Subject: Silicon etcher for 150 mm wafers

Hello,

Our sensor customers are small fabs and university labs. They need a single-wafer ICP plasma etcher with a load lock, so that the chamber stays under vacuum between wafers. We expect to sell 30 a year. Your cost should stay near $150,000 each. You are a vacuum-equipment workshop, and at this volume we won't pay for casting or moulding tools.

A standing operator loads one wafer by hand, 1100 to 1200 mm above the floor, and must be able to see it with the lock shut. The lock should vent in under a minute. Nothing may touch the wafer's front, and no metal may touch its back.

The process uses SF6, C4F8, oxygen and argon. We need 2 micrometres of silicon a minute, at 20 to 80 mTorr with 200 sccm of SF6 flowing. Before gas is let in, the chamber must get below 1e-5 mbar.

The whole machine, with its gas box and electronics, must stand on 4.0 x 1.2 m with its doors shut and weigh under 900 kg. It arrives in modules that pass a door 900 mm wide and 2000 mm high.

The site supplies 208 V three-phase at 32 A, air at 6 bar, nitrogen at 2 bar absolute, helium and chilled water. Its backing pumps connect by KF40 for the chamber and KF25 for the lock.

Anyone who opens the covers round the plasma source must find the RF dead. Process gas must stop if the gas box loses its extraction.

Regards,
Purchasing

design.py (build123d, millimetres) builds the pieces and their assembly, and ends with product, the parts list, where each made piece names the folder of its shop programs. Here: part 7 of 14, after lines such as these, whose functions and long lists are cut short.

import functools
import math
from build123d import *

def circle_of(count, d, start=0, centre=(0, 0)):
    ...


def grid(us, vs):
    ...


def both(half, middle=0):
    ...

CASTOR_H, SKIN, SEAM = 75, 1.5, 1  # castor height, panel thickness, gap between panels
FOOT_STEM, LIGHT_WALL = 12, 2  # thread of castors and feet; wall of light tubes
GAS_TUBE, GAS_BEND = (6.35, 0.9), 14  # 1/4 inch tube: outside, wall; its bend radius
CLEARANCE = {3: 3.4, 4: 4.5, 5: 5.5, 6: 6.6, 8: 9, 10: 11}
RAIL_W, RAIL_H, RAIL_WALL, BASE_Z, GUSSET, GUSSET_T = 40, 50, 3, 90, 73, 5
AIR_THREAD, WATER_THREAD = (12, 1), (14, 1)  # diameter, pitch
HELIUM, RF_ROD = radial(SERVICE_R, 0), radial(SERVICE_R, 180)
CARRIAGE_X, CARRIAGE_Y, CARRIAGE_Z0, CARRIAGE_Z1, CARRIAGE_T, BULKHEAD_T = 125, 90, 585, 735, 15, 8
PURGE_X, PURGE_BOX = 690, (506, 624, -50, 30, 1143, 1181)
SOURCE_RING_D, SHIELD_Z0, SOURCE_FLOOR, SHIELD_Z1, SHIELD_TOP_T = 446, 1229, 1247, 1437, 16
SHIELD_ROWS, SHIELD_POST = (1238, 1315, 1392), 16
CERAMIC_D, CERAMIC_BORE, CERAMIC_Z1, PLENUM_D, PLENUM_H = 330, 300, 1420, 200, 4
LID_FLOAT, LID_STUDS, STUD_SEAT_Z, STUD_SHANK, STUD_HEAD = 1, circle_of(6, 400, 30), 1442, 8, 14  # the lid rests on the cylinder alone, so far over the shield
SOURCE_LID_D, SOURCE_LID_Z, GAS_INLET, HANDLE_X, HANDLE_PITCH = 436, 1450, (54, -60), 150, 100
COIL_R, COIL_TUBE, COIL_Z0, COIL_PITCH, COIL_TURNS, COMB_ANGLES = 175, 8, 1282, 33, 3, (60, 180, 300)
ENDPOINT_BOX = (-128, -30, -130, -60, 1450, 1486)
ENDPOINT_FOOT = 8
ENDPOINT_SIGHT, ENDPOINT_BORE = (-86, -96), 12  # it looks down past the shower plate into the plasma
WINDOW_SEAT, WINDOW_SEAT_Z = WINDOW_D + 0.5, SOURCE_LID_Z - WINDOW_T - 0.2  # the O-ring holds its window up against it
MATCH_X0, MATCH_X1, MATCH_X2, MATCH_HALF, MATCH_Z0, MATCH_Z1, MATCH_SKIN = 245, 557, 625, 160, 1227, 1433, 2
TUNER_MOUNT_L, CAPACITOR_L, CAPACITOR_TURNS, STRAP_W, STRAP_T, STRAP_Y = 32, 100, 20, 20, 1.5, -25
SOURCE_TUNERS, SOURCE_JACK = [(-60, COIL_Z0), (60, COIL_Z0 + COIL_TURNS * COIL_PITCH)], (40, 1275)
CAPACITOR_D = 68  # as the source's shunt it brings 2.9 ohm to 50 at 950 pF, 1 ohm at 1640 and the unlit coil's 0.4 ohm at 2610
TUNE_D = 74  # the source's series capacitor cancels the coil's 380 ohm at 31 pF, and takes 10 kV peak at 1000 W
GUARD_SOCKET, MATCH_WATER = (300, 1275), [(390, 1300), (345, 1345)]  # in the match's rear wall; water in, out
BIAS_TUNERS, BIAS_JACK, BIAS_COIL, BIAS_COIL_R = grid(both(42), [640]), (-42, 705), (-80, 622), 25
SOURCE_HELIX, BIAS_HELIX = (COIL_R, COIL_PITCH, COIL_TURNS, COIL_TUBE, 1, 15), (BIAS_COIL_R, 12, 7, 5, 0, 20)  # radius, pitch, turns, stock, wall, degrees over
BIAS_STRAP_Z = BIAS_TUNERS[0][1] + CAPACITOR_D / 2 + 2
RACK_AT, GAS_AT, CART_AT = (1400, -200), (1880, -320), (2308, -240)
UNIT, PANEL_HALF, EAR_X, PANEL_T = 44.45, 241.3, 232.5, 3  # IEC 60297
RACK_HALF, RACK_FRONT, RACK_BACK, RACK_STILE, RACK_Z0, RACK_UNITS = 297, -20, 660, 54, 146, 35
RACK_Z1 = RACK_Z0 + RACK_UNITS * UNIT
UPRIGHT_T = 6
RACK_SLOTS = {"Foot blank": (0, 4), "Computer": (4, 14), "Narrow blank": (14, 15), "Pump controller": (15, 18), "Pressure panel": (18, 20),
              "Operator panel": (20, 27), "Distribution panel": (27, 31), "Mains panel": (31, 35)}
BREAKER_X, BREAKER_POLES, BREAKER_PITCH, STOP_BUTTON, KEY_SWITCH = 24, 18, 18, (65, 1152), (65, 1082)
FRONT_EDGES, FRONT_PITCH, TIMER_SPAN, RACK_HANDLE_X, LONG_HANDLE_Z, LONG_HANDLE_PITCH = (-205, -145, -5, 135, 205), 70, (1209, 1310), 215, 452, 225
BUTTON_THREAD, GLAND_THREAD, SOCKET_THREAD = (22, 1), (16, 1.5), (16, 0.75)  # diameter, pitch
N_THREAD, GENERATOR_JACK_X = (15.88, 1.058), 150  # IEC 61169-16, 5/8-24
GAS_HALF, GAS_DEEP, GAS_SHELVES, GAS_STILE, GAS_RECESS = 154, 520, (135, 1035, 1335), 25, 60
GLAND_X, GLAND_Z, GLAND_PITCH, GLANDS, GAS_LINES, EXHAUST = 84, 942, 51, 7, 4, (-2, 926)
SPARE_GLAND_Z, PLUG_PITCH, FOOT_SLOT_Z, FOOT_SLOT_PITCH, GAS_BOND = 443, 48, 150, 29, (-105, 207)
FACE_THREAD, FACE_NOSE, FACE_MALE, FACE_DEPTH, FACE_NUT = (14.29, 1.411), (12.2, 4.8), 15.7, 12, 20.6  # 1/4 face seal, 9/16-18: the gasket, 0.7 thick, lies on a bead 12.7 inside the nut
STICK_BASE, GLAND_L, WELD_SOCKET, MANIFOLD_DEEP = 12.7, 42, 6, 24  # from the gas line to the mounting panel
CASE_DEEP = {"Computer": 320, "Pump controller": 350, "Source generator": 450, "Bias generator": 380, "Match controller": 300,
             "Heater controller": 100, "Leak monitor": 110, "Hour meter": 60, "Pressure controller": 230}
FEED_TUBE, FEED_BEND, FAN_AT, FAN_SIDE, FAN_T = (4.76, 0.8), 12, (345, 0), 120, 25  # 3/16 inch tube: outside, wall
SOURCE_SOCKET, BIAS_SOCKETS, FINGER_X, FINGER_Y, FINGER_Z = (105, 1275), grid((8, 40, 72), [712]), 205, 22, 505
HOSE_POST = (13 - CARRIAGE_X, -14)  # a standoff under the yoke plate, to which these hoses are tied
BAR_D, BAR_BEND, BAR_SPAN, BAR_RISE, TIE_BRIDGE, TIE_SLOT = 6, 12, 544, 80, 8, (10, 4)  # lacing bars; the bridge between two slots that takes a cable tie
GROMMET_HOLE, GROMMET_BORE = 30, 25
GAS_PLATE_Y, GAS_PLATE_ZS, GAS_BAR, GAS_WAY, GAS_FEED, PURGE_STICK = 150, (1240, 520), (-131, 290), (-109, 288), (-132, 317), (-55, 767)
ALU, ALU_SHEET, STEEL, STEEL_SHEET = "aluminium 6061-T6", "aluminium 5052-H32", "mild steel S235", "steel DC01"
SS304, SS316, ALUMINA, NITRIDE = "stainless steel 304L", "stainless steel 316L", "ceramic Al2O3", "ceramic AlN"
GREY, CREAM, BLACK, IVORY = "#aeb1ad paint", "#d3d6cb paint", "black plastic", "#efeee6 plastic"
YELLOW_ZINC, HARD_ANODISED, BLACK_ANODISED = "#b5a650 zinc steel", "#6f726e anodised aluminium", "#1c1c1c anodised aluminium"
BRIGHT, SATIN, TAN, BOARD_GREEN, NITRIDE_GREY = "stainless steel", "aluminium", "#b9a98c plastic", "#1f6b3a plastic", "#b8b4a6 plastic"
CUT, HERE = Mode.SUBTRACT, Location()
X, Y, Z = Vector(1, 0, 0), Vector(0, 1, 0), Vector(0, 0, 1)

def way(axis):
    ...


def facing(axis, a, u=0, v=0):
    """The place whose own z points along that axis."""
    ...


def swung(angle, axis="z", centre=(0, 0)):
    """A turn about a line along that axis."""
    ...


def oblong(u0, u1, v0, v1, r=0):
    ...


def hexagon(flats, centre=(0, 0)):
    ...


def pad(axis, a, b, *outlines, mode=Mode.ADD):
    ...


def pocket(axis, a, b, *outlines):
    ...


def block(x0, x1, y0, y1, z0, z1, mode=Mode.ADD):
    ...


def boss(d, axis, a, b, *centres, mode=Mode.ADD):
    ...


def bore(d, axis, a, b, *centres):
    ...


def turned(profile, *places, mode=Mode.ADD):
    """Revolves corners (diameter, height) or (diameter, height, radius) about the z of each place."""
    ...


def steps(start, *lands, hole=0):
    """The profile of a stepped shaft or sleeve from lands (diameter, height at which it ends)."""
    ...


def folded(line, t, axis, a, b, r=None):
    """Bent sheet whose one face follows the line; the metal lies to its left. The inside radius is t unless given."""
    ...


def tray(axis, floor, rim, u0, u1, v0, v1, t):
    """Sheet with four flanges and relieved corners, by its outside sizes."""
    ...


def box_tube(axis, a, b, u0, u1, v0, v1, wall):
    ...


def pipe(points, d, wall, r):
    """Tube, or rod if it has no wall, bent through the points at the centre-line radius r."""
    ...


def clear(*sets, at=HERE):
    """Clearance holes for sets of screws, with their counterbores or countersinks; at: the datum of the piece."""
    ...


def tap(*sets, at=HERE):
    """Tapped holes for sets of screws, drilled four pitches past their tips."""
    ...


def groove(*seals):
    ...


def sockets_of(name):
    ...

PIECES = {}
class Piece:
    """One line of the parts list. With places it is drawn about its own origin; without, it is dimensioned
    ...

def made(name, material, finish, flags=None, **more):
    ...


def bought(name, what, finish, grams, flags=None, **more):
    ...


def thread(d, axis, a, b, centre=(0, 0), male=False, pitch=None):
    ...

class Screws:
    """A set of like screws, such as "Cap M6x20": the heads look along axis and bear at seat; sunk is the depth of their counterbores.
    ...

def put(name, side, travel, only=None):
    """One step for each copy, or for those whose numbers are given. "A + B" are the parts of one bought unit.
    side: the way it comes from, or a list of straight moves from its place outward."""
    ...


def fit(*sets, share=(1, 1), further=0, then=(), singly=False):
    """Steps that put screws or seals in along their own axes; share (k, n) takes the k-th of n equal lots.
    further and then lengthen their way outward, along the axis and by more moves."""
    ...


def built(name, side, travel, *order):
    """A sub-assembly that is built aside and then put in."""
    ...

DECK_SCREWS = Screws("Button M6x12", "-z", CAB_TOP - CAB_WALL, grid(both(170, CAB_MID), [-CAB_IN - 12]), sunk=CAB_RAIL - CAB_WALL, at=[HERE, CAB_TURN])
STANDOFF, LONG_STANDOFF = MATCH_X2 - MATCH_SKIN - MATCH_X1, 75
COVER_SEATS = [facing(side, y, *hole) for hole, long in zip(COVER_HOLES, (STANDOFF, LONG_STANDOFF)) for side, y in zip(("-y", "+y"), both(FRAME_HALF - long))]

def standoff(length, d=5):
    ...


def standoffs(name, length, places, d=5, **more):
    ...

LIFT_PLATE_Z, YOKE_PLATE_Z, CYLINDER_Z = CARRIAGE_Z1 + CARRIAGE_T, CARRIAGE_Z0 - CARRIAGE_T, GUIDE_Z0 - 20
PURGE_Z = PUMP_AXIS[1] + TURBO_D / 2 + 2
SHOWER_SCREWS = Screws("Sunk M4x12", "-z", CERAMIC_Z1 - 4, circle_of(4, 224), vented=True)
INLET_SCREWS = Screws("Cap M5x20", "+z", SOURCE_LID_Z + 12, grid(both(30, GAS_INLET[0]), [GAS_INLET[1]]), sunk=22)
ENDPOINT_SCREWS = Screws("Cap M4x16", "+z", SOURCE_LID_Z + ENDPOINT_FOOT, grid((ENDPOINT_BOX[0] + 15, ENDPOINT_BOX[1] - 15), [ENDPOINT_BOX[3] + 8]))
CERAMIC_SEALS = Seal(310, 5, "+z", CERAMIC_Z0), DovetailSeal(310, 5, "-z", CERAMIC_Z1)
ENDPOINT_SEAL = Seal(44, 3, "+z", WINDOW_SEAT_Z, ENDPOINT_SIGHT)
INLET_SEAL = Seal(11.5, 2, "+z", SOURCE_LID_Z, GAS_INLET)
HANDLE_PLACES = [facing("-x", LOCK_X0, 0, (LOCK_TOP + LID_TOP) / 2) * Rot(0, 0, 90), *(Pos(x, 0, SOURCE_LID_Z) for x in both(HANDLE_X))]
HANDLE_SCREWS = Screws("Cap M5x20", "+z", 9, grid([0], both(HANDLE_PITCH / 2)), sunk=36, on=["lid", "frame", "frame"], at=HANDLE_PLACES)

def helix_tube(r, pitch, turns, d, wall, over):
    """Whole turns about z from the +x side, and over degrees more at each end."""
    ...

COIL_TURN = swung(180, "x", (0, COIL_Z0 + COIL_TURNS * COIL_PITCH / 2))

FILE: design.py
@made("Shield side mirrored", ALU_SHEET, GREY)
def make_shield_side_mirrored():
    """Laser-cut and folded."""
    with BuildPart() as p:
        mirror(PIECES["Shield side"].draw(), Plane.XZ)
    return p.part


@made("Source lid", ALU, SATIN)
def make_source_lid():
    """Milled from plate, its dovetail turned; the underside is hard anodised."""
    with BuildPart() as p:
        turned(steps(CERAMIC_Z1, (CERAMIC_D + 10, SHIELD_Z1 + LID_FLOAT), (SOURCE_LID_D, SOURCE_LID_Z)))
        bore(PLENUM_D, "z", CERAMIC_Z1, CERAMIC_Z1 + PLENUM_H)
        bore(4.5, "z", CERAMIC_Z1, SOURCE_LID_Z, GAS_INLET)
        turned(steps(CERAMIC_Z1, (ENDPOINT_BORE, WINDOW_SEAT_Z), (WINDOW_SEAT, SOURCE_LID_Z)), Pos(*ENDPOINT_SIGHT), mode=CUT)
        groove(CERAMIC_SEALS[1], INLET_SEAL, ENDPOINT_SEAL)
        turned(steps(SHIELD_Z1, (STUD_SHANK + 0.5, STUD_SEAT_Z), (STUD_HEAD + 1, SOURCE_LID_Z)), *(Pos(*c) for c in LID_STUDS), mode=CUT)
        tap(SHOWER_SCREWS, INLET_SCREWS, ENDPOINT_SCREWS, HANDLE_SCREWS)
    return p.part


@bought("Sprung lid screw", "shoulder screw 8 x 11, M6, with a captive wave spring: 100 N as fitted, 3 more of travel", BRIGHT, 11, {"material": "stainless steel 316"},
        places=[Pos(*c, SHIELD_Z1) for c in LID_STUDS], threads=[thread(6, "z", 0, -11, male=True)])
def make_sprung_lid_screw():
    """Its shoulder seats on the shield. The springs earth the lid and keep it on its seal until the air does, whatever the stack's height"""
    seat, top = STUD_SEAT_Z - SHIELD_Z1, SOURCE_LID_Z + 1 - SHIELD_Z1
    with BuildPart() as p:
        turned(steps(-11, (6, 0), (STUD_SHANK, seat), (STUD_HEAD - 1, top - 3), (STUD_HEAD, top)))
        pocket("z", top - 2.5, top, hexagon(4))
    return p.part


@made("Shower plate", ALU, HARD_ANODISED)
def make_shower_plate():
    """Milled, drilled, hard anodised"""
    with BuildPart() as p:
        boss(240, "z", CERAMIC_Z1 - 4, CERAMIC_Z1)
        bore(1.5, "z", CERAMIC_Z1 - 4, CERAMIC_Z1, (0, 0), *(c for ring in (1, 2, 3) for c in circle_of(6 * ring, 60 * ring)))
        clear(SHOWER_SCREWS)
    return p.part


@bought("Gas inlet valve", "pneumatic diaphragm valve on a block, 1/4 weld socket, spring shut", "#1e1f1e paint", 380, {"material": SS316})
def make_gas_inlet_valve():
    x, y = GAS_INLET
    with BuildPart() as p:
        pad("z", SOURCE_LID_Z, SOURCE_LID_Z + 34, oblong(*both(40, x), *both(18, y), 3))
        turned(steps(34, (22, 44), (32, 74), (10, 84)), Pos(x, y, SOURCE_LID_Z))
        boss(14, "y", y, y + 36, (x, SOURCE_LID_Z + 17))
        bore(4.5, "z", SOURCE_LID_Z, SOURCE_LID_Z + 22, GAS_INLET)
        turned(steps(0, (4, 26), (6.35, 36)), facing("+y", y, x, SOURCE_LID_Z + 17), mode=CUT)
        clear(INLET_SCREWS)
        sockets_of("Gas inlet valve")
    return p.part


@bought("Endpoint unit", "optical endpoint detector 24 V 3 W", "#8f8f8a paint", 320)
def make_endpoint_unit():
    x0, x1, y0, y1, z0, z1 = ENDPOINT_BOX
    with BuildPart() as p:
        block(*ENDPOINT_BOX)
        block(x0, x1, y1, y1 + 16, z0, z0 + ENDPOINT_FOOT)
        pocket("y", y0, y0 + 5, oblong(x0 + 5, x0 + 21, z0 + 17, z0 + 27, 3), oblong(x1 - 50, x1 - 10, z0 + 16, z0 + 27, 4))
        boss(4, "y", y0, y0 + 5, *((x1 - 44 + 7 * k, z0 + 21.5) for k in range(5)))
        bore(ENDPOINT_BORE, "z", z0, z0 + 3, ENDPOINT_SIGHT)  # its lens
        clear(ENDPOINT_SCREWS)
        sockets_of("Endpoint unit")
    return p.part


# ---- Matching networks

MATCH_Y, MATCH_FLOOR, MATCH_ROOF = MATCH_HALF - BULKHEAD_T, MATCH_Z0 + MATCH_SKIN, MATCH_Z1 - MATCH_SKIN
MATCH_EDGE = [*grid([MATCH_X0 + 14 + 71 * k for k in range(5)], both(MATCH_HALF - BULKHEAD_T / 2)), *grid((MATCH_X0 + BULKHEAD_T / 2, MATCH_X1 - BULKHEAD_T / 2), (-100, 0, 100))]
MATCH_LID_SCREWS = Screws("Button M4x8", "+z", MATCH_Z1, MATCH_EDGE)
MATCH_MOUNT_SCREWS = Screws("Cap M4x16", "+x", MATCH_X0 + BULKHEAD_T, grid(both(120), (SHIELD_ROWS[0], MATCH_ROOF - 5)))
HOOD_POSTS = grid(both(130), [(MATCH_Z0 + MATCH_Z1) / 2])
HOOD_SCREWS = Screws("Button M5x10", "+x", MATCH_X2, HOOD_POSTS)
HANGER_X = both(30, (PURGE_BOX[0] + PURGE_BOX[1]) / 2)
PURGE_PATH = [(x, 0, z) for x, z in ((PURGE_BOX[1] + 24, PURGE_BOX[4] + 17), *grid((PURGE_BOX[1] + 24, PURGE_X), [PURGE_BOX[5] + 12]), (PURGE_X, PURGE_Z + 18))]
HANGER_SCREWS = Screws("Button M4x8", "-z", MATCH_Z0 - 2, grid((PURGE_BOX[0] + 8, PURGE_BOX[0] + 30), [PURGE_BOX[3] + 20]))
PURGE_BOX_SCREWS = Screws("Button M4x8", "+y", PURGE_BOX[3] + 2, grid(HANGER_X, [PURGE_BOX[4] + 20]))

TUNERS = [*(facing("+x", MATCH_X1 - BULKHEAD_T, *c) for c in SOURCE_TUNERS), *(facing("+x", CARRIAGE_X - BULKHEAD_T, *c) for c in BIAS_TUNERS)]
TUNER_BASES, TUNER_SHAFTS = ["frame", "frame", "electrode", "electrode"], ["source load", "source tune", "bias load", "bias tune"]
JACKS = [facing("+x", MATCH_X1, *SOURCE_JACK), facing("+x", CARRIAGE_X, *BIAS_JACK)]
HOT_END, SIDE_TERMINAL = -TUNER_MOUNT_L - CAPACITOR_L, -TUNER_MOUNT_L - 20
MOUNT_HOLES, CAPACITOR_HOLES, TUNER_MOTOR_HOLES = circle_of(3, 56, 90), circle_of(3, 52, 30), circle_of(2, 31)
MOUNT_SCREWS = Screws("Cap M4x16", "+z", BULKHEAD_T, MOUNT_HOLES, on=TUNER_BASES, at=TUNERS)
CAPACITOR_SCREWS = Screws("Cap M4x16", "+z", 9 - TUNER_MOUNT_L, CAPACITOR_HOLES, sunk=TUNER_MOUNT_L - 9, on=TUNER_BASES, at=TUNERS)
TUNER_MOTOR_SCREWS = Screws("Cap M3x12", "-z", 0, TUNER_MOTOR_HOLES, on=TUNER_BASES, at=TUNERS)
CAPACITORS = (0, 2, 3)  # the tuners that have the common capacitor
TERMINAL_SCREWS = Screws("Button M6x12", "-z", HOT_END - STRAP_T, [(0, 0)], on=TUNER_BASES, at=TUNERS)
BIAS_TERMINAL = (CARRIAGE_X - BULKHEAD_T + SIDE_TERMINAL, BIAS_TUNERS[1][0])
BIAS_STRAP_SCREW = Screws("Button M4x8", "+z", BIAS_STRAP_Z + STRAP_T, [BIAS_TERMINAL], on="electrode")
BIAS_ROD_SCREW = Screws("Button M4x8", "-z", BIAS_STRAP_Z, [RF_ROD], on="electrode")
CAPACITOR_UNIT, TUNER_MOTOR_UNIT = "variable vacuum capacitor 30 to 3000 pF, 3 kV, 60 A", "geared DC motor 37 mm, 24 V 6 W, 50:1, with encoder"
TUNE_UNIT = "variable vacuum capacitor 10 to 100 pF, 15 kV working, 25 kV test, 50 A"


def tuner_holes():
    turned(steps(0, (12.5, BULKHEAD_T)), *TUNERS, mode=CUT)
    clear(MOUNT_SCREWS, TUNER_MOTOR_SCREWS)
    turned(steps(-BULKHEAD_T, (SOCKET_THREAD[0], 0)), *JACKS, *MATCH_SOCKETS, mode=CUT)
    turned(steps(-2 * BULKHEAD_T, (SWITCH_SCREWS.d, 0)), *SWITCH_SCREWS.places, mode=CUT)
    tap(FINGER_SCREWS)
    post_holes()


def tuner_steps(k, side):
    mount = put("Insulating mount", "+x", 50) if k == 4 else put("Capacitor mount", "+x", 50, [k])
    unit = put("Capacitor + Capacitor shaft", "+z", 50, [CAPACITORS.index(k - 1) + 1]) if k - 1 in CAPACITORS else put("Tune capacitor + Tune capacitor shaft", "+z", 50)
    return [*put("Tuner motor + Tuner motor shaft", "+x", 30, [k]), *fit(TUNER_MOTOR_SCREWS, share=(k, 4)), *put("Tuner coupling", "-x", 30, [k]),
            *built(f"capacitor {k}", [-30 * X, 300 * way(side)], 0, *unit, *mount, *fit(CAPACITOR_SCREWS, share=(k, 4))),
            *fit(MOUNT_SCREWS, share=(k, 4), further=62)]


@made("Match frame", ALU, SATIN)
def make_match_frame():
    """Milled"""
    with BuildPart() as p:
        block(MATCH_X0, MATCH_X0 + BULKHEAD_T, -MATCH_Y, MATCH_Y, MATCH_FLOOR, MATCH_ROOF)
        pocket("x", MATCH_X0, MATCH_X0 + BULKHEAD_T, oblong(-110, 110, SOURCE_FLOOR + 6, CERAMIC_Z1 - 10, 12))
        clear(MATCH_MOUNT_SCREWS)
        tap(MATCH_LID_SCREWS)
    return p.part


@made("Match bulkhead", ALU, SATIN)
def make_match_bulkhead():
    """Milled"""
    with BuildPart() as p:
        block(MATCH_X1 - BULKHEAD_T, MATCH_X1, -MATCH_Y, MATCH_Y, MATCH_FLOOR, MATCH_ROOF)
        tuner_holes()
        bore(5, "x", MATCH_X1 - BULKHEAD_T, MATCH_X1, *HOOD_POSTS)
        tap(MATCH_LID_SCREWS)
    return p.part


@made("Match side", ALU, GREY)
def make_match_side():
    """Milled; both sides are welded inside to frame, bulkhead and floor, so that the box stands without its lid."""
    with BuildPart() as p:
        block(MATCH_X0 + SEAM, MATCH_X1, -MATCH_HALF, -MATCH_Y, MATCH_FLOOR, MATCH_ROOF)
        bore(6, "y", -MATCH_HALF, -MATCH_Y, (284, 1330))
        tap(MATCH_LID_SCREWS)
    return p.part


@made("Match rear", ALU, GREY)
def make_match_rear():
    """Milled; the coil's water and the source's interlock pass it"""
    with BuildPart() as p:
        block(MATCH_X0 + SEAM, MATCH_X1, MATCH_Y, MATCH_HALF, MATCH_FLOOR, MATCH_ROOF)
        bore(AIR_THREAD[0], "y", MATCH_Y, MATCH_HALF, *MATCH_WATER)
        bore(SOCKET_THREAD[0], "y", MATCH_Y, MATCH_HALF, GUARD_SOCKET)
        tap(MATCH_LID_SCREWS)
    return p.part


@made("Match floor", ALU_SHEET, GREY)
def make_match_floor():
    """Laser-cut and tapped."""
    with BuildPart() as p:
        block(MATCH_X0, MATCH_X1, -MATCH_HALF, MATCH_HALF, MATCH_Z0, MATCH_FLOOR)
        pocket("z", MATCH_Z0, MATCH_FLOOR, *(oblong(*both(45, FAN_AT[0]), y, y + 4, 1.9) for y in range(-47, 50, 10)))  # air inlet
        clear(FAN_SCREWS)
        tap(HANGER_SCREWS)
    return p.part


@made("Match lid", ALU_SHEET, GREY)
def make_match_lid():
    """Laser-cut."""
    with BuildPart() as p:
        block(MATCH_X0, MATCH_X1, -MATCH_HALF, MATCH_HALF, MATCH_ROOF, MATCH_Z1)
        pocket("z", MATCH_ROOF, MATCH_Z1, *(oblong(358, 448, y, y + 4, 1.9) for y in range(-47, 50, 10)))
        clear(MATCH_LID_SCREWS)
    return p.part


@made("Motor hood", ALU_SHEET, GREY)
def make_motor_hood():
    """Laser-cut and folded."""
    with BuildPart() as p:
        tray("x", MATCH_X2, MATCH_X1 + SEAM, -MATCH_HALF, MATCH_HALF, MATCH_Z0, MATCH_Z1, MATCH_SKIN)
        bore(GROMMET_HOLE, "x", MATCH_X2 - MATCH_SKIN, MATCH_X2, SOURCE_JACK, SOURCE_SOCKET, *SOURCE_TUNERS)  # RF and motor cables
        clear(HOOD_SCREWS)
    return p.part


@standoffs("Standoff", STANDOFF, [*COVER_SEATS[:2], *(facing("+x", MATCH_X1, *c) for c in HOOD_POSTS), facing("-z", YOKE_PLATE_Z, *HOSE_POST)], on=["frame"] * 4 + ["electrode"])
def make_standoff():
    return standoff(STANDOFF)


def capacitor_mount():
    with BuildPart() as p:
        turned(steps(-TUNER_MOUNT_L, (70, 0), hole=40))
        turned(steps(-TUNER_MOUNT_L, (CLEARANCE[4], -CAPACITOR_SCREWS.sunk), (8, 0)), *(Pos(*c) for c in CAPACITOR_HOLES), mode=CUT)
        bore(4, "z", -11, 0, *MOUNT_HOLES)
        bore(14, "x", -35, 35, (0, -TUNER_MOUNT_L / 2))  # for the coupling's key
    return p.part


@made("Capacitor mount", ALU, SATIN, places=TUNERS[:3], on=TUNER_BASES[:3])
def make_capacitor_mount():
    """Turned and drilled; it earths the capacitor."""
    return capacitor_mount()


@made("Insulating mount", "PEEK", TAN, places=TUNERS[3:], on="electrode")
def make_insulating_mount():
    """Turned and drilled; for the series capacitor."""
    return capacitor_mount()


CAPACITOR_THREADS = [thread(6, "z", HOT_END, HOT_END + 11), *(thread(4, "z", -TUNER_MOUNT_L, -TUNER_MOUNT_L - 9, c) for c in CAPACITOR_HOLES)]


def capacitor_body(d):
    turned(steps(HOT_END, (d, HOT_END + 28), (d - 6, -TUNER_MOUNT_L - 28), (d, -TUNER_MOUNT_L)))
    turned(steps(-TUNER_MOUNT_L - 20, (14.1, -TUNER_MOUNT_L - 10), (6.1, -TUNER_MOUNT_L)), mode=CUT)
    bore(6, "z", HOT_END, HOT_END + 12)
    bore(4, "z", -TUNER_MOUNT_L - 10, -TUNER_MOUNT_L, *CAPACITOR_HOLES)


def capacitor_spindle():
    with BuildPart() as p:
        turned(steps(-TUNER_MOUNT_L - 19.95, (14, -TUNER_MOUNT_L - 10.05), (6, -19)))
    return p.part


@bought("Capacitor", CAPACITOR_UNIT, IVORY, 1050, places=[TUNERS[k] for k in CAPACITORS], on=[TUNER_BASES[k] for k in CAPACITORS],
        threads=[*CAPACITOR_THREADS, thread(4, "y", CAPACITOR_D / 2 + 2, CAPACITOR_D / 2 - 7, (0, SIDE_TERMINAL))])
def make_capacitor():
    with BuildPart() as p:
        capacitor_body(CAPACITOR_D)
        boss(12, "y", CAPACITOR_D / 2 - 10, CAPACITOR_D / 2 + 2, (0, SIDE_TERMINAL))
        bore(4, "y", CAPACITOR_D / 2 - 8, CAPACITOR_D, (0, SIDE_TERMINAL))
    return p.part


@bought("Capacitor shaft", CAPACITOR_UNIT, BRIGHT, 17, places=[TUNERS[k] for k in CAPACITORS], on=[TUNER_SHAFTS[k] for k in CAPACITORS])
def make_capacitor_shaft():
    return capacitor_spindle()


@bought("Tune capacitor", TUNE_UNIT, IVORY, 1100, places=TUNERS[1:2], threads=CAPACITOR_THREADS)
def make_tune_capacitor():
    with BuildPart() as p:
        capacitor_body(TUNE_D)
    return p.part


@bought("Tune capacitor shaft", TUNE_UNIT, BRIGHT, 17, places=TUNERS[1:2], on=TUNER_SHAFTS[1])
def make_tune_capacitor_shaft():
    return capacitor_spindle()


@bought("Tuner coupling", "insulating clamp coupling 19 x 22, bores 6", TAN, 10, places=TUNERS, on=TUNER_SHAFTS)
def make_tuner_coupling():
    with BuildPart() as p:
        turned(steps(-27, (19, -5), hole=6))
    return p.part


@bought("Tuner motor", TUNER_MOTOR_UNIT, BRIGHT, 190, places=TUNERS, on=TUNER_BASES, threads=[thread(3, "z", BULKHEAD_T, BULKHEAD_T + 6, c) for c in TUNER_MOTOR_HOLES])
def make_tuner_motor():
    with BuildPart() as p:
        turned(steps(2, (12, BULKHEAD_T), (37, BULKHEAD_T + 24), (34, BULKHEAD_T + 56)))
        turned(steps(2, (6.1, 12), (14.1, 20)), mode=CUT)
        bore(3, "z", BULKHEAD_T, BULKHEAD_T + 7, *TUNER_MOTOR_HOLES)
        sockets_of("Tuner motor")
    return p.part


@bought("Tuner motor shaft", TUNER_MOTOR_UNIT, BRIGHT, 15, places=TUNERS, on=TUNER_SHAFTS)
def make_tuner_motor_shaft():
    with BuildPart() as p:
        turned(steps(-13, (6, 12.05), (14, 19.95)))
    return p.part


@bought("RF jack", "N bulkhead jack 50 ohm, M16 x 0.75", BRIGHT, 35, places=JACKS, on=["frame", "electrode"],
        threads=[thread(N_THREAD[0], "z", 8, 18, male=True, pitch=N_THREAD[1]), thread(SOCKET_THREAD[0], "z", 0, -9, male=True, pitch=SOCKET_THREAD[1])])
def make_rf_jack():
    with BuildPart() as p:
        turned(steps(-16, (3, -9), (SOCKET_THREAD[0], 0), (14, 8), (N_THREAD[0], 18)))
        pad("z", 0, 3, hexagon(19))
        bore(8.1, "z", 9, 18)
    return p.part


@made("Coil strap", "copper", "silver", also=[COIL_TURN])
def make_coil_strap():
    """Laser-cut, folded, silver plated; turned over, it serves the coil's upper end."""
    x0, x1, y = COIL_R + COIL_TUBE / 2, MATCH_X1 - BULKHEAD_T + HOT_END - STRAP_T, SOURCE_TUNERS[0][0]
    with BuildPart() as p:
        folded([(x0, 12), (x0, STRAP_Y), (x1, STRAP_Y), (x1, y - 12)], STRAP_T, "z", *both(STRAP_W / 2, COIL_Z0))
        bore(CLEARANCE[TERMINAL_SCREWS.d], "x", x1, x1 + STRAP_T, (y, COIL_Z0))
    return p.part


@made("Bias coil", "copper", "silver", places=[facing("+y", BIAS_TUNERS[0][0], *BIAS_COIL)], on="electrode")
def make_bias_coil():
    """Rod wound on a former, silver plated."""
    return helix_tube(*BIAS_HELIX)


@made("Bias link", "copper", "silver", also=[Pos(0, 2 * BIAS_TUNERS[1][0], 0)], on="electrode")
def make_bias_link():
    """Laser-cut, folded, silver plated."""
    x0, x1, (y, z) = BIAS_COIL[0] + BIAS_COIL_R + 2.5, CARRIAGE_X - BULKHEAD_T + HOT_END, BIAS_TUNERS[0]
    with BuildPart() as p:
        folded([(x0, BIAS_COIL[1] + 8), (x0, BIAS_COIL[1] - 18), (x1, BIAS_COIL[1] - 18), (x1, z + 28)], STRAP_T, "y", *both(7, y))
        clear(TERMINAL_SCREWS)
    return p.part


@made("Bias strap", "copper", "silver", on="electrode")
def make_bias_strap():
    """Laser-cut, silver plated."""
    (x0, y0), (x1, y1), h = RF_ROD, BIAS_TERMINAL, STRAP_W / 2
    with BuildPart() as p:
        pad("z", BIAS_STRAP_Z, BIAS_STRAP_Z + STRAP_T, [(x0 - h, y0 - h, 6), (x1 + h, y0 - h, 12), (x1 + h, y1 + h, 6), (x1 - h, y1 + h, 6), (x1 - h, y0 + h, 4), (x0 - h, y0 + h, 6)])
        clear(BIAS_STRAP_SCREW, BIAS_ROD_SCREW)
    return p.part


@made("Purge hanger", STEEL_SHEET, "black paint")
def make_purge_hanger():
    """Laser-cut and folded."""
    x0, x1, _, y, z, _ = PURGE_BOX
    with BuildPart() as p:
        folded([(y + 32, MATCH_Z0), (y, MATCH_Z0), (y, z + 5)], 2, "x", x0, x1)
        clear(HANGER_SCREWS, PURGE_BOX_SCREWS)
    return p.part


@bought("Purge controller", "nitrogen purge flow controller 50 sccm, 15 V 3 W", "#8d908c paint", 650, takes=[PURGE_BOX_SCREWS])
def make_purge_controller():
    x0, x1, y0, _, z0, z1 = PURGE_BOX
    with BuildPart() as p:
        block(*PURGE_BOX)
        boss(12, "y", y0 - 6, y0, (x0 + 20, (z0 + z1) / 2))
        pad("x", x1, x1 + 32, hexagon(14, (0, z0 + 18)))
        bore(6.35, "z", z0 + 17, z1, (x1 + 24, 0))
        tap(PURGE_BOX_SCREWS)
        sockets_of("Purge controller")
    return p.part


@made("Purge tube", SS316, BRIGHT)
def make_purge_tube():
    """Bent 1/4 tube."""
    with BuildPart() as p:
        pipe(PURGE_PATH, *GAS_TUBE, GAS_BEND)
    return p.part


# ---- Control rack

RACK, GAS, CART = Pos(*RACK_AT), Pos(*GAS_AT), Pos(*CART_AT)
RACK_FLIP = swung(180, "y", (0, (RACK_Z0 + RACK_Z1) / 2))
SLOT = {name: (RACK_Z0 + low * UNIT + 0.4, RACK_Z0 + high * UNIT - 0.4) for name, (low, high) in RACK_SLOTS.items()}
BREAKER_Z, BREAKER_STEP = sum(SLOT["Distribution panel"]) / 2, Pos(0, 0, 4 * UNIT)
BREAKER_HALF = BREAKER_POLES * BREAKER_PITCH / 2
LAMP_BUTTONS = [(-188, 1662), (-188, 1620), (-181, 1480)]
SIGHT_HOLE, SIGHT_HOLES = 4, [*((-160, z) for _, z in LAMP_BUTTONS[:2]), (-175, 1303)]
ROCKERS = [(-188, 1579), (-181, 1442), (-181, 1407), (-175, 1138)]
METERS = {"Heater controller": (-175, 1257, 48, 48), "Leak monitor": (-75, 1261, 96, 96), "Hour meter": (65, 1260, 88, 32), "Pressure controller": (102, sum(SLOT["Pressure panel"]) / 2, 232, 86)}
CUT_OUTS = {"Heater controller": (45, 45), "Leak monitor": (92, 92), "Hour meter": (84, 22), "Pressure controller": (228, 76)}  # the square ones to IEC 61554
FRONT_Z0, FRONT_Z1, ON_FRONT = *SLOT["Operator panel"], RACK * Pos(0, -PANEL_T, 0)
FRONTS = {name: (x0, x1, FRONT_Z0, FRONT_Z1) for name, x0, x1 in zip(("Heater front", "Monitor front", "Stop front", "Spare front"), FRONT_EDGES, FRONT_EDGES[1:])}
TIMER_FRONT, ON_TIMER = (*FRONT_EDGES[2:4], *TIMER_SPAN), ON_FRONT * Pos(0, -PANEL_T, 0)


def front_holes(x0, x1, z0, z1):
    """One screw above and below for a narrow front, two for a wide one."""
    middle = (x0 + x1) / 2
    return grid(both(FRONT_PITCH / 2, middle) if x1 - x0 > FRONT_PITCH else [middle], (z0 + 7, z1 - 7))


FRONT_SCREWS = Screws("Button M3x6", "-y", -PANEL_T, [c for sizes in FRONTS.values() for c in front_holes(*sizes)], at=[ON_FRONT])
TIMER_SCREWS = Screws("Button M3x6", "-y", -PANEL_T, front_holes(*TIMER_FRONT), at=[ON_TIMER])
RACK_HANDLES = [RACK * facing("-y", -PANEL_T, x, z) for z in (1596, 1418, 1106) for x in both(RACK_HANDLE_X)]
LONG_HANDLES = [RACK * facing("-y", -PANEL_T, x, LONG_HANDLE_Z) for x in both(RACK_HANDLE_X)]
LONG_HANDLE_SCREWS = Screws("Cap M5x20", "+z", 9, grid([0], both(LONG_HANDLE_PITCH / 2)), sunk=36, at=LONG_HANDLES)
RACK_SCREWS = Screws("Button M6x12", "-y", -PANEL_T, [c for z0, z1 in SLOT.values() for c in grid(both(EAR_X), (z0 + 6, z1 - 6))], at=[RACK])
RACK_HANDLE_SCREWS = Screws("Cap M5x20", "+z", 9, grid([0], both(HANDLE_PITCH / 2)), sunk=36, at=RACK_HANDLES)
RACK_BACK_SCREWS = Screws("Button M4x8", "+y", RACK_BACK + SKIN, grid(both(RACK_HALF - 35), (*both(700, (RACK_Z0 + RACK_Z1) / 2), (RACK_Z0 + RACK_Z1) / 2)), at=[RACK])
BREAKER_SCREWS = Screws("Button M4x8", "-y", -PANEL_T, grid(both(BREAKER_HALF + 14, BREAKER_X), [BREAKER_Z]), at=[RACK, RACK * BREAKER_STEP])


def bridge_handle(pitch):
    half = pitch / 2
    with BuildPart() as p:
        pad("x", -8, 8, [(-half - 10, 0), (10 - half, 0), (12 - half, 31, 8), (half - 12, 31, 8), (half - 10, 0), (half + 10, 0), (half + 8, 45, 10), (-half - 8, 45, 10)])
        turned(steps(0, (CLEARANCE[5], 9), (9.5, 45)), *(Pos(0, y) for y in both(half)), mode=CUT)
    return p.part


@bought("Handle", "bridge handle, holes 100 apart", BLACK, 45, places=HANDLE_PLACES + RACK_HANDLES, on=["lid"] + ["frame"] * (2 + len(RACK_HANDLES)))
def make_handle():
    return bridge_handle(HANDLE_PITCH)


@bought("Long handle", "bridge handle, holes 225 apart", BLACK, 80, places=LONG_HANDLES)
def make_long_handle():
    return bridge_handle(LONG_HANDLE_PITCH)


@Piece("Handle nut", {"bought": "ISO4032 M5"}, places=[handle * Pos(0, y, -PANEL_T - 4.7) for handle in RACK_HANDLES for y in both(HANDLE_PITCH / 2)])
def make_handle_nut():
    with BuildPart() as p:
        pad("z", 0, 4.7, hexagon(8))
        bore(5, "z", 0, 4.7)
    return p.part


@made("Rack side", STEEL_SHEET, GREY, at=RACK, also=[RACK_FLIP])
def make_rack_side():
    """Laser-cut, folded and tapped."""
    edge = RACK_HALF - RACK_STILE
    with BuildPart() as p:
        folded([(edge, RACK_FRONT), (RACK_HALF, RACK_FRONT), (RACK_HALF, RACK_BACK), (edge, RACK_BACK)], 2, "z", RACK_Z0, RACK_Z1)
        tap(RACK_BACK_SCREWS, at=RACK)
    return p.part


@made("Rack cap", STEEL_SHEET, GREY, at=RACK, also=[RACK_FLIP])
def make_rack_cap():
    """Laser-cut and folded."""
    with BuildPart() as p:
        tray("z", BASE_Z, RACK_Z0, -RACK_HALF, RACK_HALF, RACK_FRONT, RACK_BACK, 2)
    return p.part


@made("Rack upright", STEEL, GREY, at=RACK, also=[Pos(-2 * EAR_X - (RACK_HALF - 2 - EAR_X - 7), 0, 0) * swung(180, "z", ((EAR_X - 7 + RACK_HALF - 2) / 2, UPRIGHT_T / 2))])
def make_rack_upright():
    """Laser-cut and tapped"""
    with BuildPart() as p:
        block(EAR_X - 7, RACK_HALF - 2, 0, UPRIGHT_T, RACK_Z0, RACK_Z1)
        tap(RACK_SCREWS, at=RACK)
    return p.part


@made("Rack back", STEEL_SHEET, GREY, at=RACK)
def make_rack_back():
    """Laser-cut"""
    with BuildPart() as p:
        pad("y", RACK_BACK, RACK_BACK + SKIN, oblong(*both(RACK_HALF - 20), RACK_Z0 + 60, RACK_Z1, 2))
        pocket("y", RACK_BACK, RACK_BACK + SKIN, *(oblong(x, x + 8, RACK_Z1 - 260, RACK_Z1 - 100, 3.9) for x in range(-184, 180, 20)))
        turned(steps(-SKIN, (BUTTON_THREAD[0], 0)), RACK.inverse() * ISOLATOR_HANDLE, mode=CUT)
        clear(RACK_BACK_SCREWS, at=RACK)
    return p.part


@made("Rack outrigger", STEEL, GREY, at=RACK, also=[Pos(224, 0, 0)])
def make_rack_outrigger():
    """Sawn."""
    with BuildPart() as p:
        box_tube("y", RACK_FRONT - 110, RACK_BACK - 20, -125, -100, BASE_Z - 25, BASE_Z, LIGHT_WALL)
    return p.part


def rack_plate(z0, z1, screws=RACK_SCREWS, at=RACK):
    pad("y", -PANEL_T, 0, oblong(-PANEL_HALF, PANEL_HALF, z0, z1, 1))
    clear(screws, at=at)


def cutouts(wide, high, *centres):
    pocket("y", -PANEL_T, 0, *(oblong(*both(wide / 2, x), *both(high / 2, z)) for x, z in centres))


def raised(high, *oblongs):
    pad("y", -PANEL_T - high, -PANEL_T, *(oblong(*sizes) for sizes in oblongs))


def sunken(deep, *oblongs):
    pocket("y", -PANEL_T - 20, deep - PANEL_T, *(oblong(*sizes) for sizes in oblongs))


def breaker_panel(name):
    with BuildPart() as p:
        rack_plate(*SLOT[name])
        cutouts(2 * BREAKER_HALF + 0.4, 45.4, (BREAKER_X, sum(SLOT[name]) / 2))
        cutouts(19, 19, *LAMP_BUTTONS)
        cutouts(13, 21, *ROCKERS)
        bore(SIGHT_HOLE, "y", -PANEL_T, 0, *SIGHT_HOLES)
        clear(BREAKER_SCREWS, RACK_HANDLE_SCREWS, at=RACK)
    return p.part


@made("Mains panel", ALU_SHEET, CREAM, at=RACK)
def make_mains_panel():
    """Laser-cut."""
    return breaker_panel("Mains panel")


@made("Distribution panel", ALU_SHEET, CREAM, at=RACK)
def make_distribution_panel():
    """Laser-cut."""
    return breaker_panel("Distribution panel")


@made("Operator panel", ALU_SHEET, CREAM, at=RACK)
def make_operator_panel():
    """Laser-cut and tapped; it carries the four fronts."""
    with BuildPart() as p:
        rack_plate(*SLOT["Operator panel"])
        pocket("y", -PANEL_T, 0, *(oblong(x0 + 3, x1 - 3, z0 + 14, z1 - 14, 2) for x0, x1, z0, z1 in FRONTS.values()))
        clear(RACK_HANDLE_SCREWS, at=RACK)
        tap(FRONT_SCREWS, at=RACK)
    return p.part


def front_plate(x0, x1, z0, z1):
    block(x0 + SEAM / 2, x1 - SEAM / 2, -PANEL_T, 0, z0 + SEAM / 2, z1 - SEAM / 2)


def front(name):
    with BuildPart() as p:
        front_plate(*FRONTS[name])
        for unit in ("Heater controller", "Leak monitor"):
            cutouts(*CUT_OUTS[unit], METERS[unit][:2])
        cutouts(*METERS["Hour meter"][2:], METERS["Hour meter"][:2])
        cutouts(13, 21, *ROCKERS)
        bore(BUTTON_THREAD[0], "y", -PANEL_T, 0, STOP_BUTTON, KEY_SWITCH)
        bore(SIGHT_HOLE, "y", -PANEL_T, 0, *SIGHT_HOLES)
        clear(FRONT_SCREWS, at=ON_FRONT)
        tap(TIMER_SCREWS, at=ON_FRONT)
    return p.part


@made("Heater front", ALU_SHEET, CREAM, at=ON_FRONT)
def make_heater_front():
    """Laser-cut."""
    return front("Heater front")


@made("Monitor front", ALU_SHEET, CREAM, at=ON_FRONT)
def make_monitor_front():
    """Laser-cut."""
    return front("Monitor front")


@made("Timer front", ALU_SHEET, CREAM, at=ON_TIMER)
def make_timer_front():
    """Laser-cut; it lies on the stop front."""
    x, z = METERS["Hour meter"][:2]
    with BuildPart() as p:
        front_plate(*TIMER_FRONT)
        cutouts(*CUT_OUTS["Hour meter"], (x, z))
        bore(SIGHT_HOLE, "y", -PANEL_T, 0, *grid(both(56, x), [z]))
        clear(TIMER_SCREWS, at=ON_TIMER)
    return p.part


@made("Stop front", ALU_SHEET, CREAM, at=ON_FRONT)
def make_stop_front():
    """Laser-cut and tapped."""
    return front("Stop front")


@made("Spare front", ALU_SHEET, CREAM, at=ON_FRONT)
def make_spare_front():
    """Laser-cut."""
    return front("Spare front")


@made("Pressure panel", ALU_SHEET, CREAM, at=RACK)
def make_pressure_panel():
    """Laser-cut."""
    with BuildPart() as p:
        rack_plate(*SLOT["Pressure panel"])
        cutouts(*CUT_OUTS["Pressure controller"], METERS["Pressure controller"][:2])
    return p.part


@made("Narrow blank", ALU_SHEET, CREAM, at=RACK)
def make_narrow_blank():
    """Laser-cut."""
    with BuildPart() as p:
        rack_plate(*SLOT["Narrow blank"])
    return p.part


@made("Foot blank", ALU_SHEET, CREAM, at=RACK)
def make_foot_blank():
    """Laser-cut."""
    with BuildPart() as p:
        rack_plate(*SLOT["Foot blank"])
    return p.part


def snap_case(wide, high, hole_wide, hole_high, deep):
    """A panel instrument's bezel and case, with the two barbs that hold it in its cut-out."""
    raised(6, (*both(wide / 2), *both(high / 2)))
    half = hole_wide / 2 - 0.1
    block(-half, half, -PANEL_T, deep, *both(hole_high / 2 - 0.1))
    pad("z", -4, 4, [(-half - 0.6, 0.05), (half + 0.6, 0.05), (half - 0.5, 8), (0.5 - half, 8)])


def meter(name, screen, keys, screws=()):
    _, _, wide, high = METERS[name]
    with BuildPart() as p:
        snap_case(wide, high, *CUT_OUTS[name], CASE_DEEP[name])
        sockets_of(name)
        sunken(-4, screen)
        if keys:
            raised(8, *((*both(5, x), *both(5, z)) for x, z in keys))
        if screws:
            boss(10, "y", -PANEL_T - 9, -PANEL_T, *screws)
    return p.part


def in_rack(*centres):
    return [(ON_FRONT if FRONT_Z0 < c[1] < FRONT_Z1 else RACK) * Pos(c[0], 0, c[1]) for c in centres]


@bought("Heater controller", "temperature controller 48 x 48, 24 V 4 W", "#3a3b38 plastic", 180, places=in_rack(METERS["Heater controller"]))
def make_heater_controller():
    return meter("Heater controller", (-19, 19, -2, 18), grid((-13, 0, 13), [-14]))


@bought("Leak monitor", "helium flow and pressure display 96 x 96, 24 V 6 W", "#bfc1bd plastic", 350, places=in_rack(METERS["Leak monitor"]))
def make_leak_monitor():
    return meter("Leak monitor", (-30, 30, 2, 28), grid((-27, -9, 9, 27), [-26]))

@bought("Hour meter", "RF hour meter, 24 V 1 W", BLACK, 80, places=[ON_TIMER * Pos(METERS["Hour meter"][0], 0, METERS["Hour meter"][1])])
def make_hour_meter():
    return meter("Hour meter", (-38, 38, -10, 10), [])


@bought("Pressure controller", "throttle valve controller with an interlock loop that cuts the motor's supply, half rack, 208 V 75 W", BLACK, 3100, places=in_rack(METERS["Pressure controller"]))
def make_pressure_controller():
    return meter("Pressure controller", (-85, 30, 0, 22), [(92 - 24 * col, 19 * row - 29) for col, rows in enumerate((4, 3, 2)) for row in range(rows)], grid([-108], both(36)))


@bought("Lamp button", "lit push button 24 x 24, 24 V", "#2a7f96 plastic", 12, places=in_rack(*LAMP_BUTTONS))
def make_lamp_button():
    with BuildPart() as p:
        snap_case(24, 24, 19, 19, 35)
        raised(9, (-9, 9, -9, 9))
    return p.part


@bought("Rocker", "rocker switch 16 x 25, 250 V 6 A", BLACK, 8, places=in_rack(*ROCKERS))
def make_rocker():
    with BuildPart() as p:
        snap_case(16, 25, 13, 21, 20)
        pad("x", -5, 5, [(-8, -9), (-8, 9), (-13, 9), (-10, 0), (-10, -9)])
    return p.part


@bought("Stop button", "emergency stop button 40, two opening contacts, M22 x 1", "#e03a14 plastic", 70, places=[ON_FRONT * facing("-y", -PANEL_T, *STOP_BUTTON)], threads=[thread(22, "z", 0, -12, male=True, pitch=1)])
def make_stop_button():
    with BuildPart() as p:
        turned([(0, -48), (20, -48), (20, -12), (22, -12), (22, 0), (60, 0), (60, 1), (28, 1), (28, 18), (42, 18), (42, 32, 8), (0, 32)])
        sockets_of("Stop button")
    return p.part


@bought("Key switch", "key switch, M22 x 1", BRIGHT, 50, places=[ON_FRONT * facing("-y", -PANEL_T, *KEY_SWITCH)], threads=[thread(22, "z", 0, -12, male=True, pitch=1)])
def make_key_switch():
    with BuildPart() as p:
        turned(steps(-40, (20, -12), (22, 0), (28, 4), (16, 10)))
        block(-4, 4, -1, 1, 5, 10, CUT)
        sockets_of("Key switch")
    return p.part


BREAKER_UNIT = "bank of 18 circuit breaker poles 208 V, 6 to 32 A"
BREAKER_XS = [BREAKER_X - BREAKER_HALF + BREAKER_PITCH * (k + 0.5) for k in range(BREAKER_POLES)]


@bought("Breaker bank", BREAKER_UNIT, IVORY, 2100, at=RACK, also=[BREAKER_STEP])
def make_breaker_bank():
    with BuildPart() as p:
        block(*both(BREAKER_HALF, BREAKER_X), 0, 44, *both(41, BREAKER_Z))
        block(*both(BREAKER_HALF, BREAKER_X), -14, 0, *both(22.5, BREAKER_Z))
        pocket("y", -14, -13, *(oblong(*both(0.5, x + BREAKER_PITCH / 2), *both(23, BREAKER_Z)) for x in BREAKER_XS[:-1]))
        pad("y", -24, -14, *(oblong(*both(7, x), *both(6, BREAKER_Z)) for x in BREAKER_XS))
        sockets_of("Breaker bank")
    return p.part


@made("Breaker carrier", STEEL_SHEET, "zinc steel", at=RACK, also=[BREAKER_STEP])
def make_breaker_carrier():
    """Laser-cut, folded and tapped"""
    left, right = both(BREAKER_HALF + 2.2, BREAKER_X)
    with BuildPart() as p:
        folded([(left - 20, 0), (left, 0), (left, 44), (right, 44), (right, 0), (right + 20, 0)], 2, "z", *both(17.5, BREAKER_Z))
        tap(BREAKER_SCREWS, at=RACK)
    return p.part


def rack_case(z0, z1, deep, screws=RACK_SCREWS, at=RACK):
    rack_plate(z0, z1, screws, at)
    block(-208, 208, 0, deep, z0 + 2, z1 - 2)


@bought("Pump controller", "turbopump controller, 19 inch 3U, 208 V 800 W", "#c5c9cc paint", 10000, at=RACK)
def make_pump_controller():
    with BuildPart() as p:
        rack_case(*SLOT["Pump controller"], CASE_DEEP["Pump controller"])
        sunken(2, (26, 114, 840, 920), (132, 181, 872, 892))
        raised(3, *((x, x + 12, 836, 848) for x in (132, 150, 168)))
        boss(8, "y", -8, 0, (-35, 872))
        sunken(1, *((*both(0.6, x), *SLOT["Pump controller"]) for x in both(212)))  # seams of the ears
        sockets_of("Pump controller")
    return p.part


@bought("Computer", "industrial control computer, 19 inch 10U crate, 208 V 300 W", CREAM, 18000, at=RACK,
        threads=[thread(5, "y", -PANEL_T, 0, (x, z)) for x in both(RACK_HANDLE_X) for z in both(LONG_HANDLE_PITCH / 2, LONG_HANDLE_Z)])
def make_computer():
    with BuildPart() as p:
        rack_case(*SLOT["Computer"], CASE_DEEP["Computer"])
        sunken(1, *((*both(0.6, x), 472, 764) for x in (-205, -74, 0, 67, 134, 205)))  # seams of the plug-in cards
        sunken(1, (-205, 205, 471, 472.5))
        sunken(2.5, (143, 191, 682, 709), (-161, -59, 444, 458), *((x, x + 4, z, z + 40) for x in range(-160, -55, 10) for z in (342, 388)))
        raised(2, (1, 191, 328, 450))  # the drives' door, with its window and lock
        pocket("y", -PANEL_T - 2, 40 - PANEL_T, [(14, 352), (179, 352), (179, 440), (120, 440), (96, 416), (72, 440), (14, 440)])
        block(48, 179, 20, 40, 352, 383)
        boss(14, "y", -9, 0, (96, 438), (-159, 333))
        boss(20, "y", -20, 0, (169, 632), (169, 542))
        boss(6, "y", -6, 0, *grid((-170, -105, -37, 33, 100, 169), (482, 754)))
        tap(LONG_HANDLE_SCREWS, at=RACK)
        sockets_of("Computer")
    return p.part


# ---- Gas box

GAS_IN, GAS_BEHIND = GAS_HALF - SKIN, Pos(0, GAS_DEEP - 3, 0)
GLAND_HOLES = [(GLAND_X, GLAND_Z - GLAND_PITCH * k) for k in range(GLANDS)]
SERVICE_HOLES = [PURGE_STICK, (-70, 330)]  # purge nitrogen, air
SPARE_GLANDS = [(GLAND_X, SPARE_GLAND_Z), (-70, 364)]
BLIND_HOLES = [(GLAND_X, GLAND_Z + GLAND_PITCH), *((GLAND_X, SPARE_GLAND_Z - PLUG_PITCH * k) for k in range(1, 6)), (48, 362), (-55, 716)]
FOOT_SLOTS = [oblong(*both(11, FOOT_SLOT_PITCH * k), *both(2.5, FOOT_SLOT_Z), 2.4) for k in range(-4, 5)]
DRAUGHT_HOLE = (-55, 665)  # the exhaust switch feels the room through it
SUB_D_HOLES = [*grid((-36, 4), (1242, 1187)), (-36, 1134), *grid([63], (1256, 1196, 1136))]
ROUND_HOLES = [*grid([-95], (1275, 1240, 1187, 1132)), (3, 1133)]
SPARE_HOLES = [(3, 1094), *grid([63], (1094, 1292))]
GAS_SHEET_HOLES = [(x, z) for z in (1304, 1072, 128) for x in both(116)]
GAS_PANEL_SCREWS = Screws("Button M4x8", "-y", -2, GAS_SHEET_HOLES[:4], at=[GAS])
GAS_DOOR_SCREWS = Screws("Button M4x8", "+y", GAS_DEEP + SKIN, GAS_SHEET_HOLES, at=[GAS])
EXHAUST_SCREWS = Screws("Button M5x10", "-y", GAS_RECESS - 3, grid(both(36, EXHAUST[0]), both(36, EXHAUST[1])), at=[GAS])
STICKS = [GAS * facing("+y", 0, *c) for c in GLAND_HOLES[:GAS_LINES]]
STICK_Y = (120, 180, 304, 374)  # the nuts of filter, flow controller, valve and manifold
MANIFOLD_Y = STICK_Y[3] + GLAND_L - WELD_SOCKET
MANIFOLD_Z0, MANIFOLD_Z1 = GLAND_HOLES[GAS_LINES - 1][1] - 40, GLAND_Z + 25
GALLERY, PURGE_LINE = (GLAND_X, MANIFOLD_Y + 14), GAS * facing("+y", 0, *PURGE_STICK) * Rot(0, 0, -90)
PURGE_PARTS = {0: [PURGE_LINE * Pos(0, 0, STICK_Y[0])], 2: [PURGE_LINE * Pos(0, 0, STICK_Y[1])]}  # the purge has a filter, a valve and a restrictor
RESTRICTOR_Y, RESTRICTOR_L = STICK_Y[1] + STICK_Y[3] - STICK_Y[2], 60
PURGE_NUT_Y = RESTRICTOR_Y + RESTRICTOR_L
STICK_PANEL_X, CONTROLLER_HOLES = GLAND_X + STICK_BASE, (34, 90)
CONTROLLER_SCREWS = Screws("Button M4x8", "+x", STICK_BASE + 2, grid([0], CONTROLLER_HOLES), at=[stick * Pos(0, 0, STICK_Y[1]) for stick in STICKS])
MANIFOLD_SCREWS = Screws("Button M4x8", "+x", STICK_PANEL_X + 2, grid([MANIFOLD_Y + 6], (MANIFOLD_Z0 + 28, MANIFOLD_Z1 - 10)), at=[GAS])
NUT_THREAD = thread(FACE_THREAD[0], "z", 0, FACE_DEPTH, pitch=FACE_THREAD[1])


def gas_frame(z0, z1):
    half, (low, middle, top) = GAS_HALF - GAS_STILE, GAS_SHELVES
    block(-GAS_HALF, GAS_HALF, 0, 3, z0, z1)
    pocket("y", 0, 3, oblong(-half, half, low + 2, middle - 22, 2), oblong(-108, 108, middle + 48, top - 42, 2))


@made("Gas box frame", STEEL, GREY, at=GAS, also=[GAS_BEHIND])
def make_gas_box_frame():
    """Laser-cut and tapped; one in front and one behind."""
    with BuildPart() as p:
        gas_frame(GAS_SHELVES[0] - 18, GAS_SHELVES[1])
        tap(GAS_DOOR_SCREWS, at=GAS * GAS_BEHIND)
    return p.part


@made("Gas box head", STEEL, GREY, at=GAS, also=[GAS_BEHIND])
def make_gas_box_head():
    """Laser-cut and tapped; it frames the connector panel, a seam above the frame."""
    with BuildPart() as p:
        gas_frame(GAS_SHELVES[1] + 2 * SEAM, GAS_SHELVES[2] + 2)
        tap(GAS_PANEL_SCREWS, at=GAS)
    return p.part


@made("Gas box side", STEEL_SHEET, GREY, at=GAS, also=[swung(180, "z", (0, GAS_DEEP / 2))])
def make_gas_box_side():
    """Laser-cut and folded; the two meet on the roof, where their weld is ground flush."""
    top = GAS_SHELVES[2] + 2
    with BuildPart() as p:
        folded([(0, top), (-GAS_HALF, top), (-GAS_HALF, GAS_SHELVES[0] - 18)], SKIN, "y", 3, GAS_DEEP - 3)
    return p.part


@made("Gas box shelf", STEEL_SHEET, GREY, places=[GAS * Pos(0, GAS_DEEP / 2, z) for z in GAS_SHELVES[:2]])
def make_gas_box_shelf():
    """Laser-cut and tapped"""
    with BuildPart() as p:
        block(-GAS_IN, GAS_IN, *both(GAS_DEEP / 2 - 3), 0, 2)
        for d, (x, y) in ((BAR_D + 0.2, GAS_BAR), (GROMMET_HOLE, GAS_WAY), (GROMMET_HOLE, GAS_FEED), (10, GALLERY)):
            bore(d, "z", 0, 2, (x, y - GAS_DEEP / 2))
        tap(SWITCH_SCREWS, at=GAS * Pos(0, GAS_DEEP / 2, GAS_SHELVES[0]))
    return p.part


@made("Gas box leg", STEEL, GREY, places=[GAS * Pos(*c) for c in grid(both(GAS_IN - GAS_STILE / 2), both(GAS_DEEP / 2 - 3 - GAS_STILE / 2, GAS_DEEP / 2))])
def make_gas_box_leg():
    """Sawn."""
    with BuildPart() as p:
        box_tube("z", 0, GAS_SHELVES[0], *both(GAS_STILE / 2), *both(GAS_STILE / 2), LIGHT_WALL)
    return p.part


@made("Gas bulkhead", STEEL, CREAM, at=GAS)
def make_gas_bulkhead():
    """Laser-cut and tapped."""
    y0, y1 = GAS_RECESS, GAS_RECESS + 5
    with BuildPart() as p:
        block(-GAS_IN, GAS_IN, y0, y1, GAS_SHELVES[0] + 2, GAS_SHELVES[1])
        bore(GLAND_THREAD[0], "y", y0, y1, *GLAND_HOLES, *SERVICE_HOLES, *SPARE_GLANDS, *BLIND_HOLES, DRAUGHT_HOLE)
        bore(36, "y", y0, y1, EXHAUST)
        bore(12, "y", y0, y1, (GLAND_X, 173))
        pocket("y", y0, y1, *FOOT_SLOTS)
        earth_holes(GAS)
        tap(EXHAUST_SCREWS, at=GAS)
    return p.part


@made("Gas box back", STEEL_SHEET, GREY, at=GAS)
def make_gas_box_back():
    """Laser-cut"""
    with BuildPart() as p:
        pad("y", GAS_DEEP, GAS_DEEP + SKIN, oblong(*both(GAS_HALF - 4), GAS_SHELVES[0] - 16, GAS_SHELVES[2] - 10, 2))
        pocket("y", GAS_DEEP, GAS_DEEP + SKIN, *(oblong(x, x + 5, 160, 230, 2.4) for x in range(-70, 70, 15)))
        clear(GAS_DOOR_SCREWS, at=GAS)
    return p.part
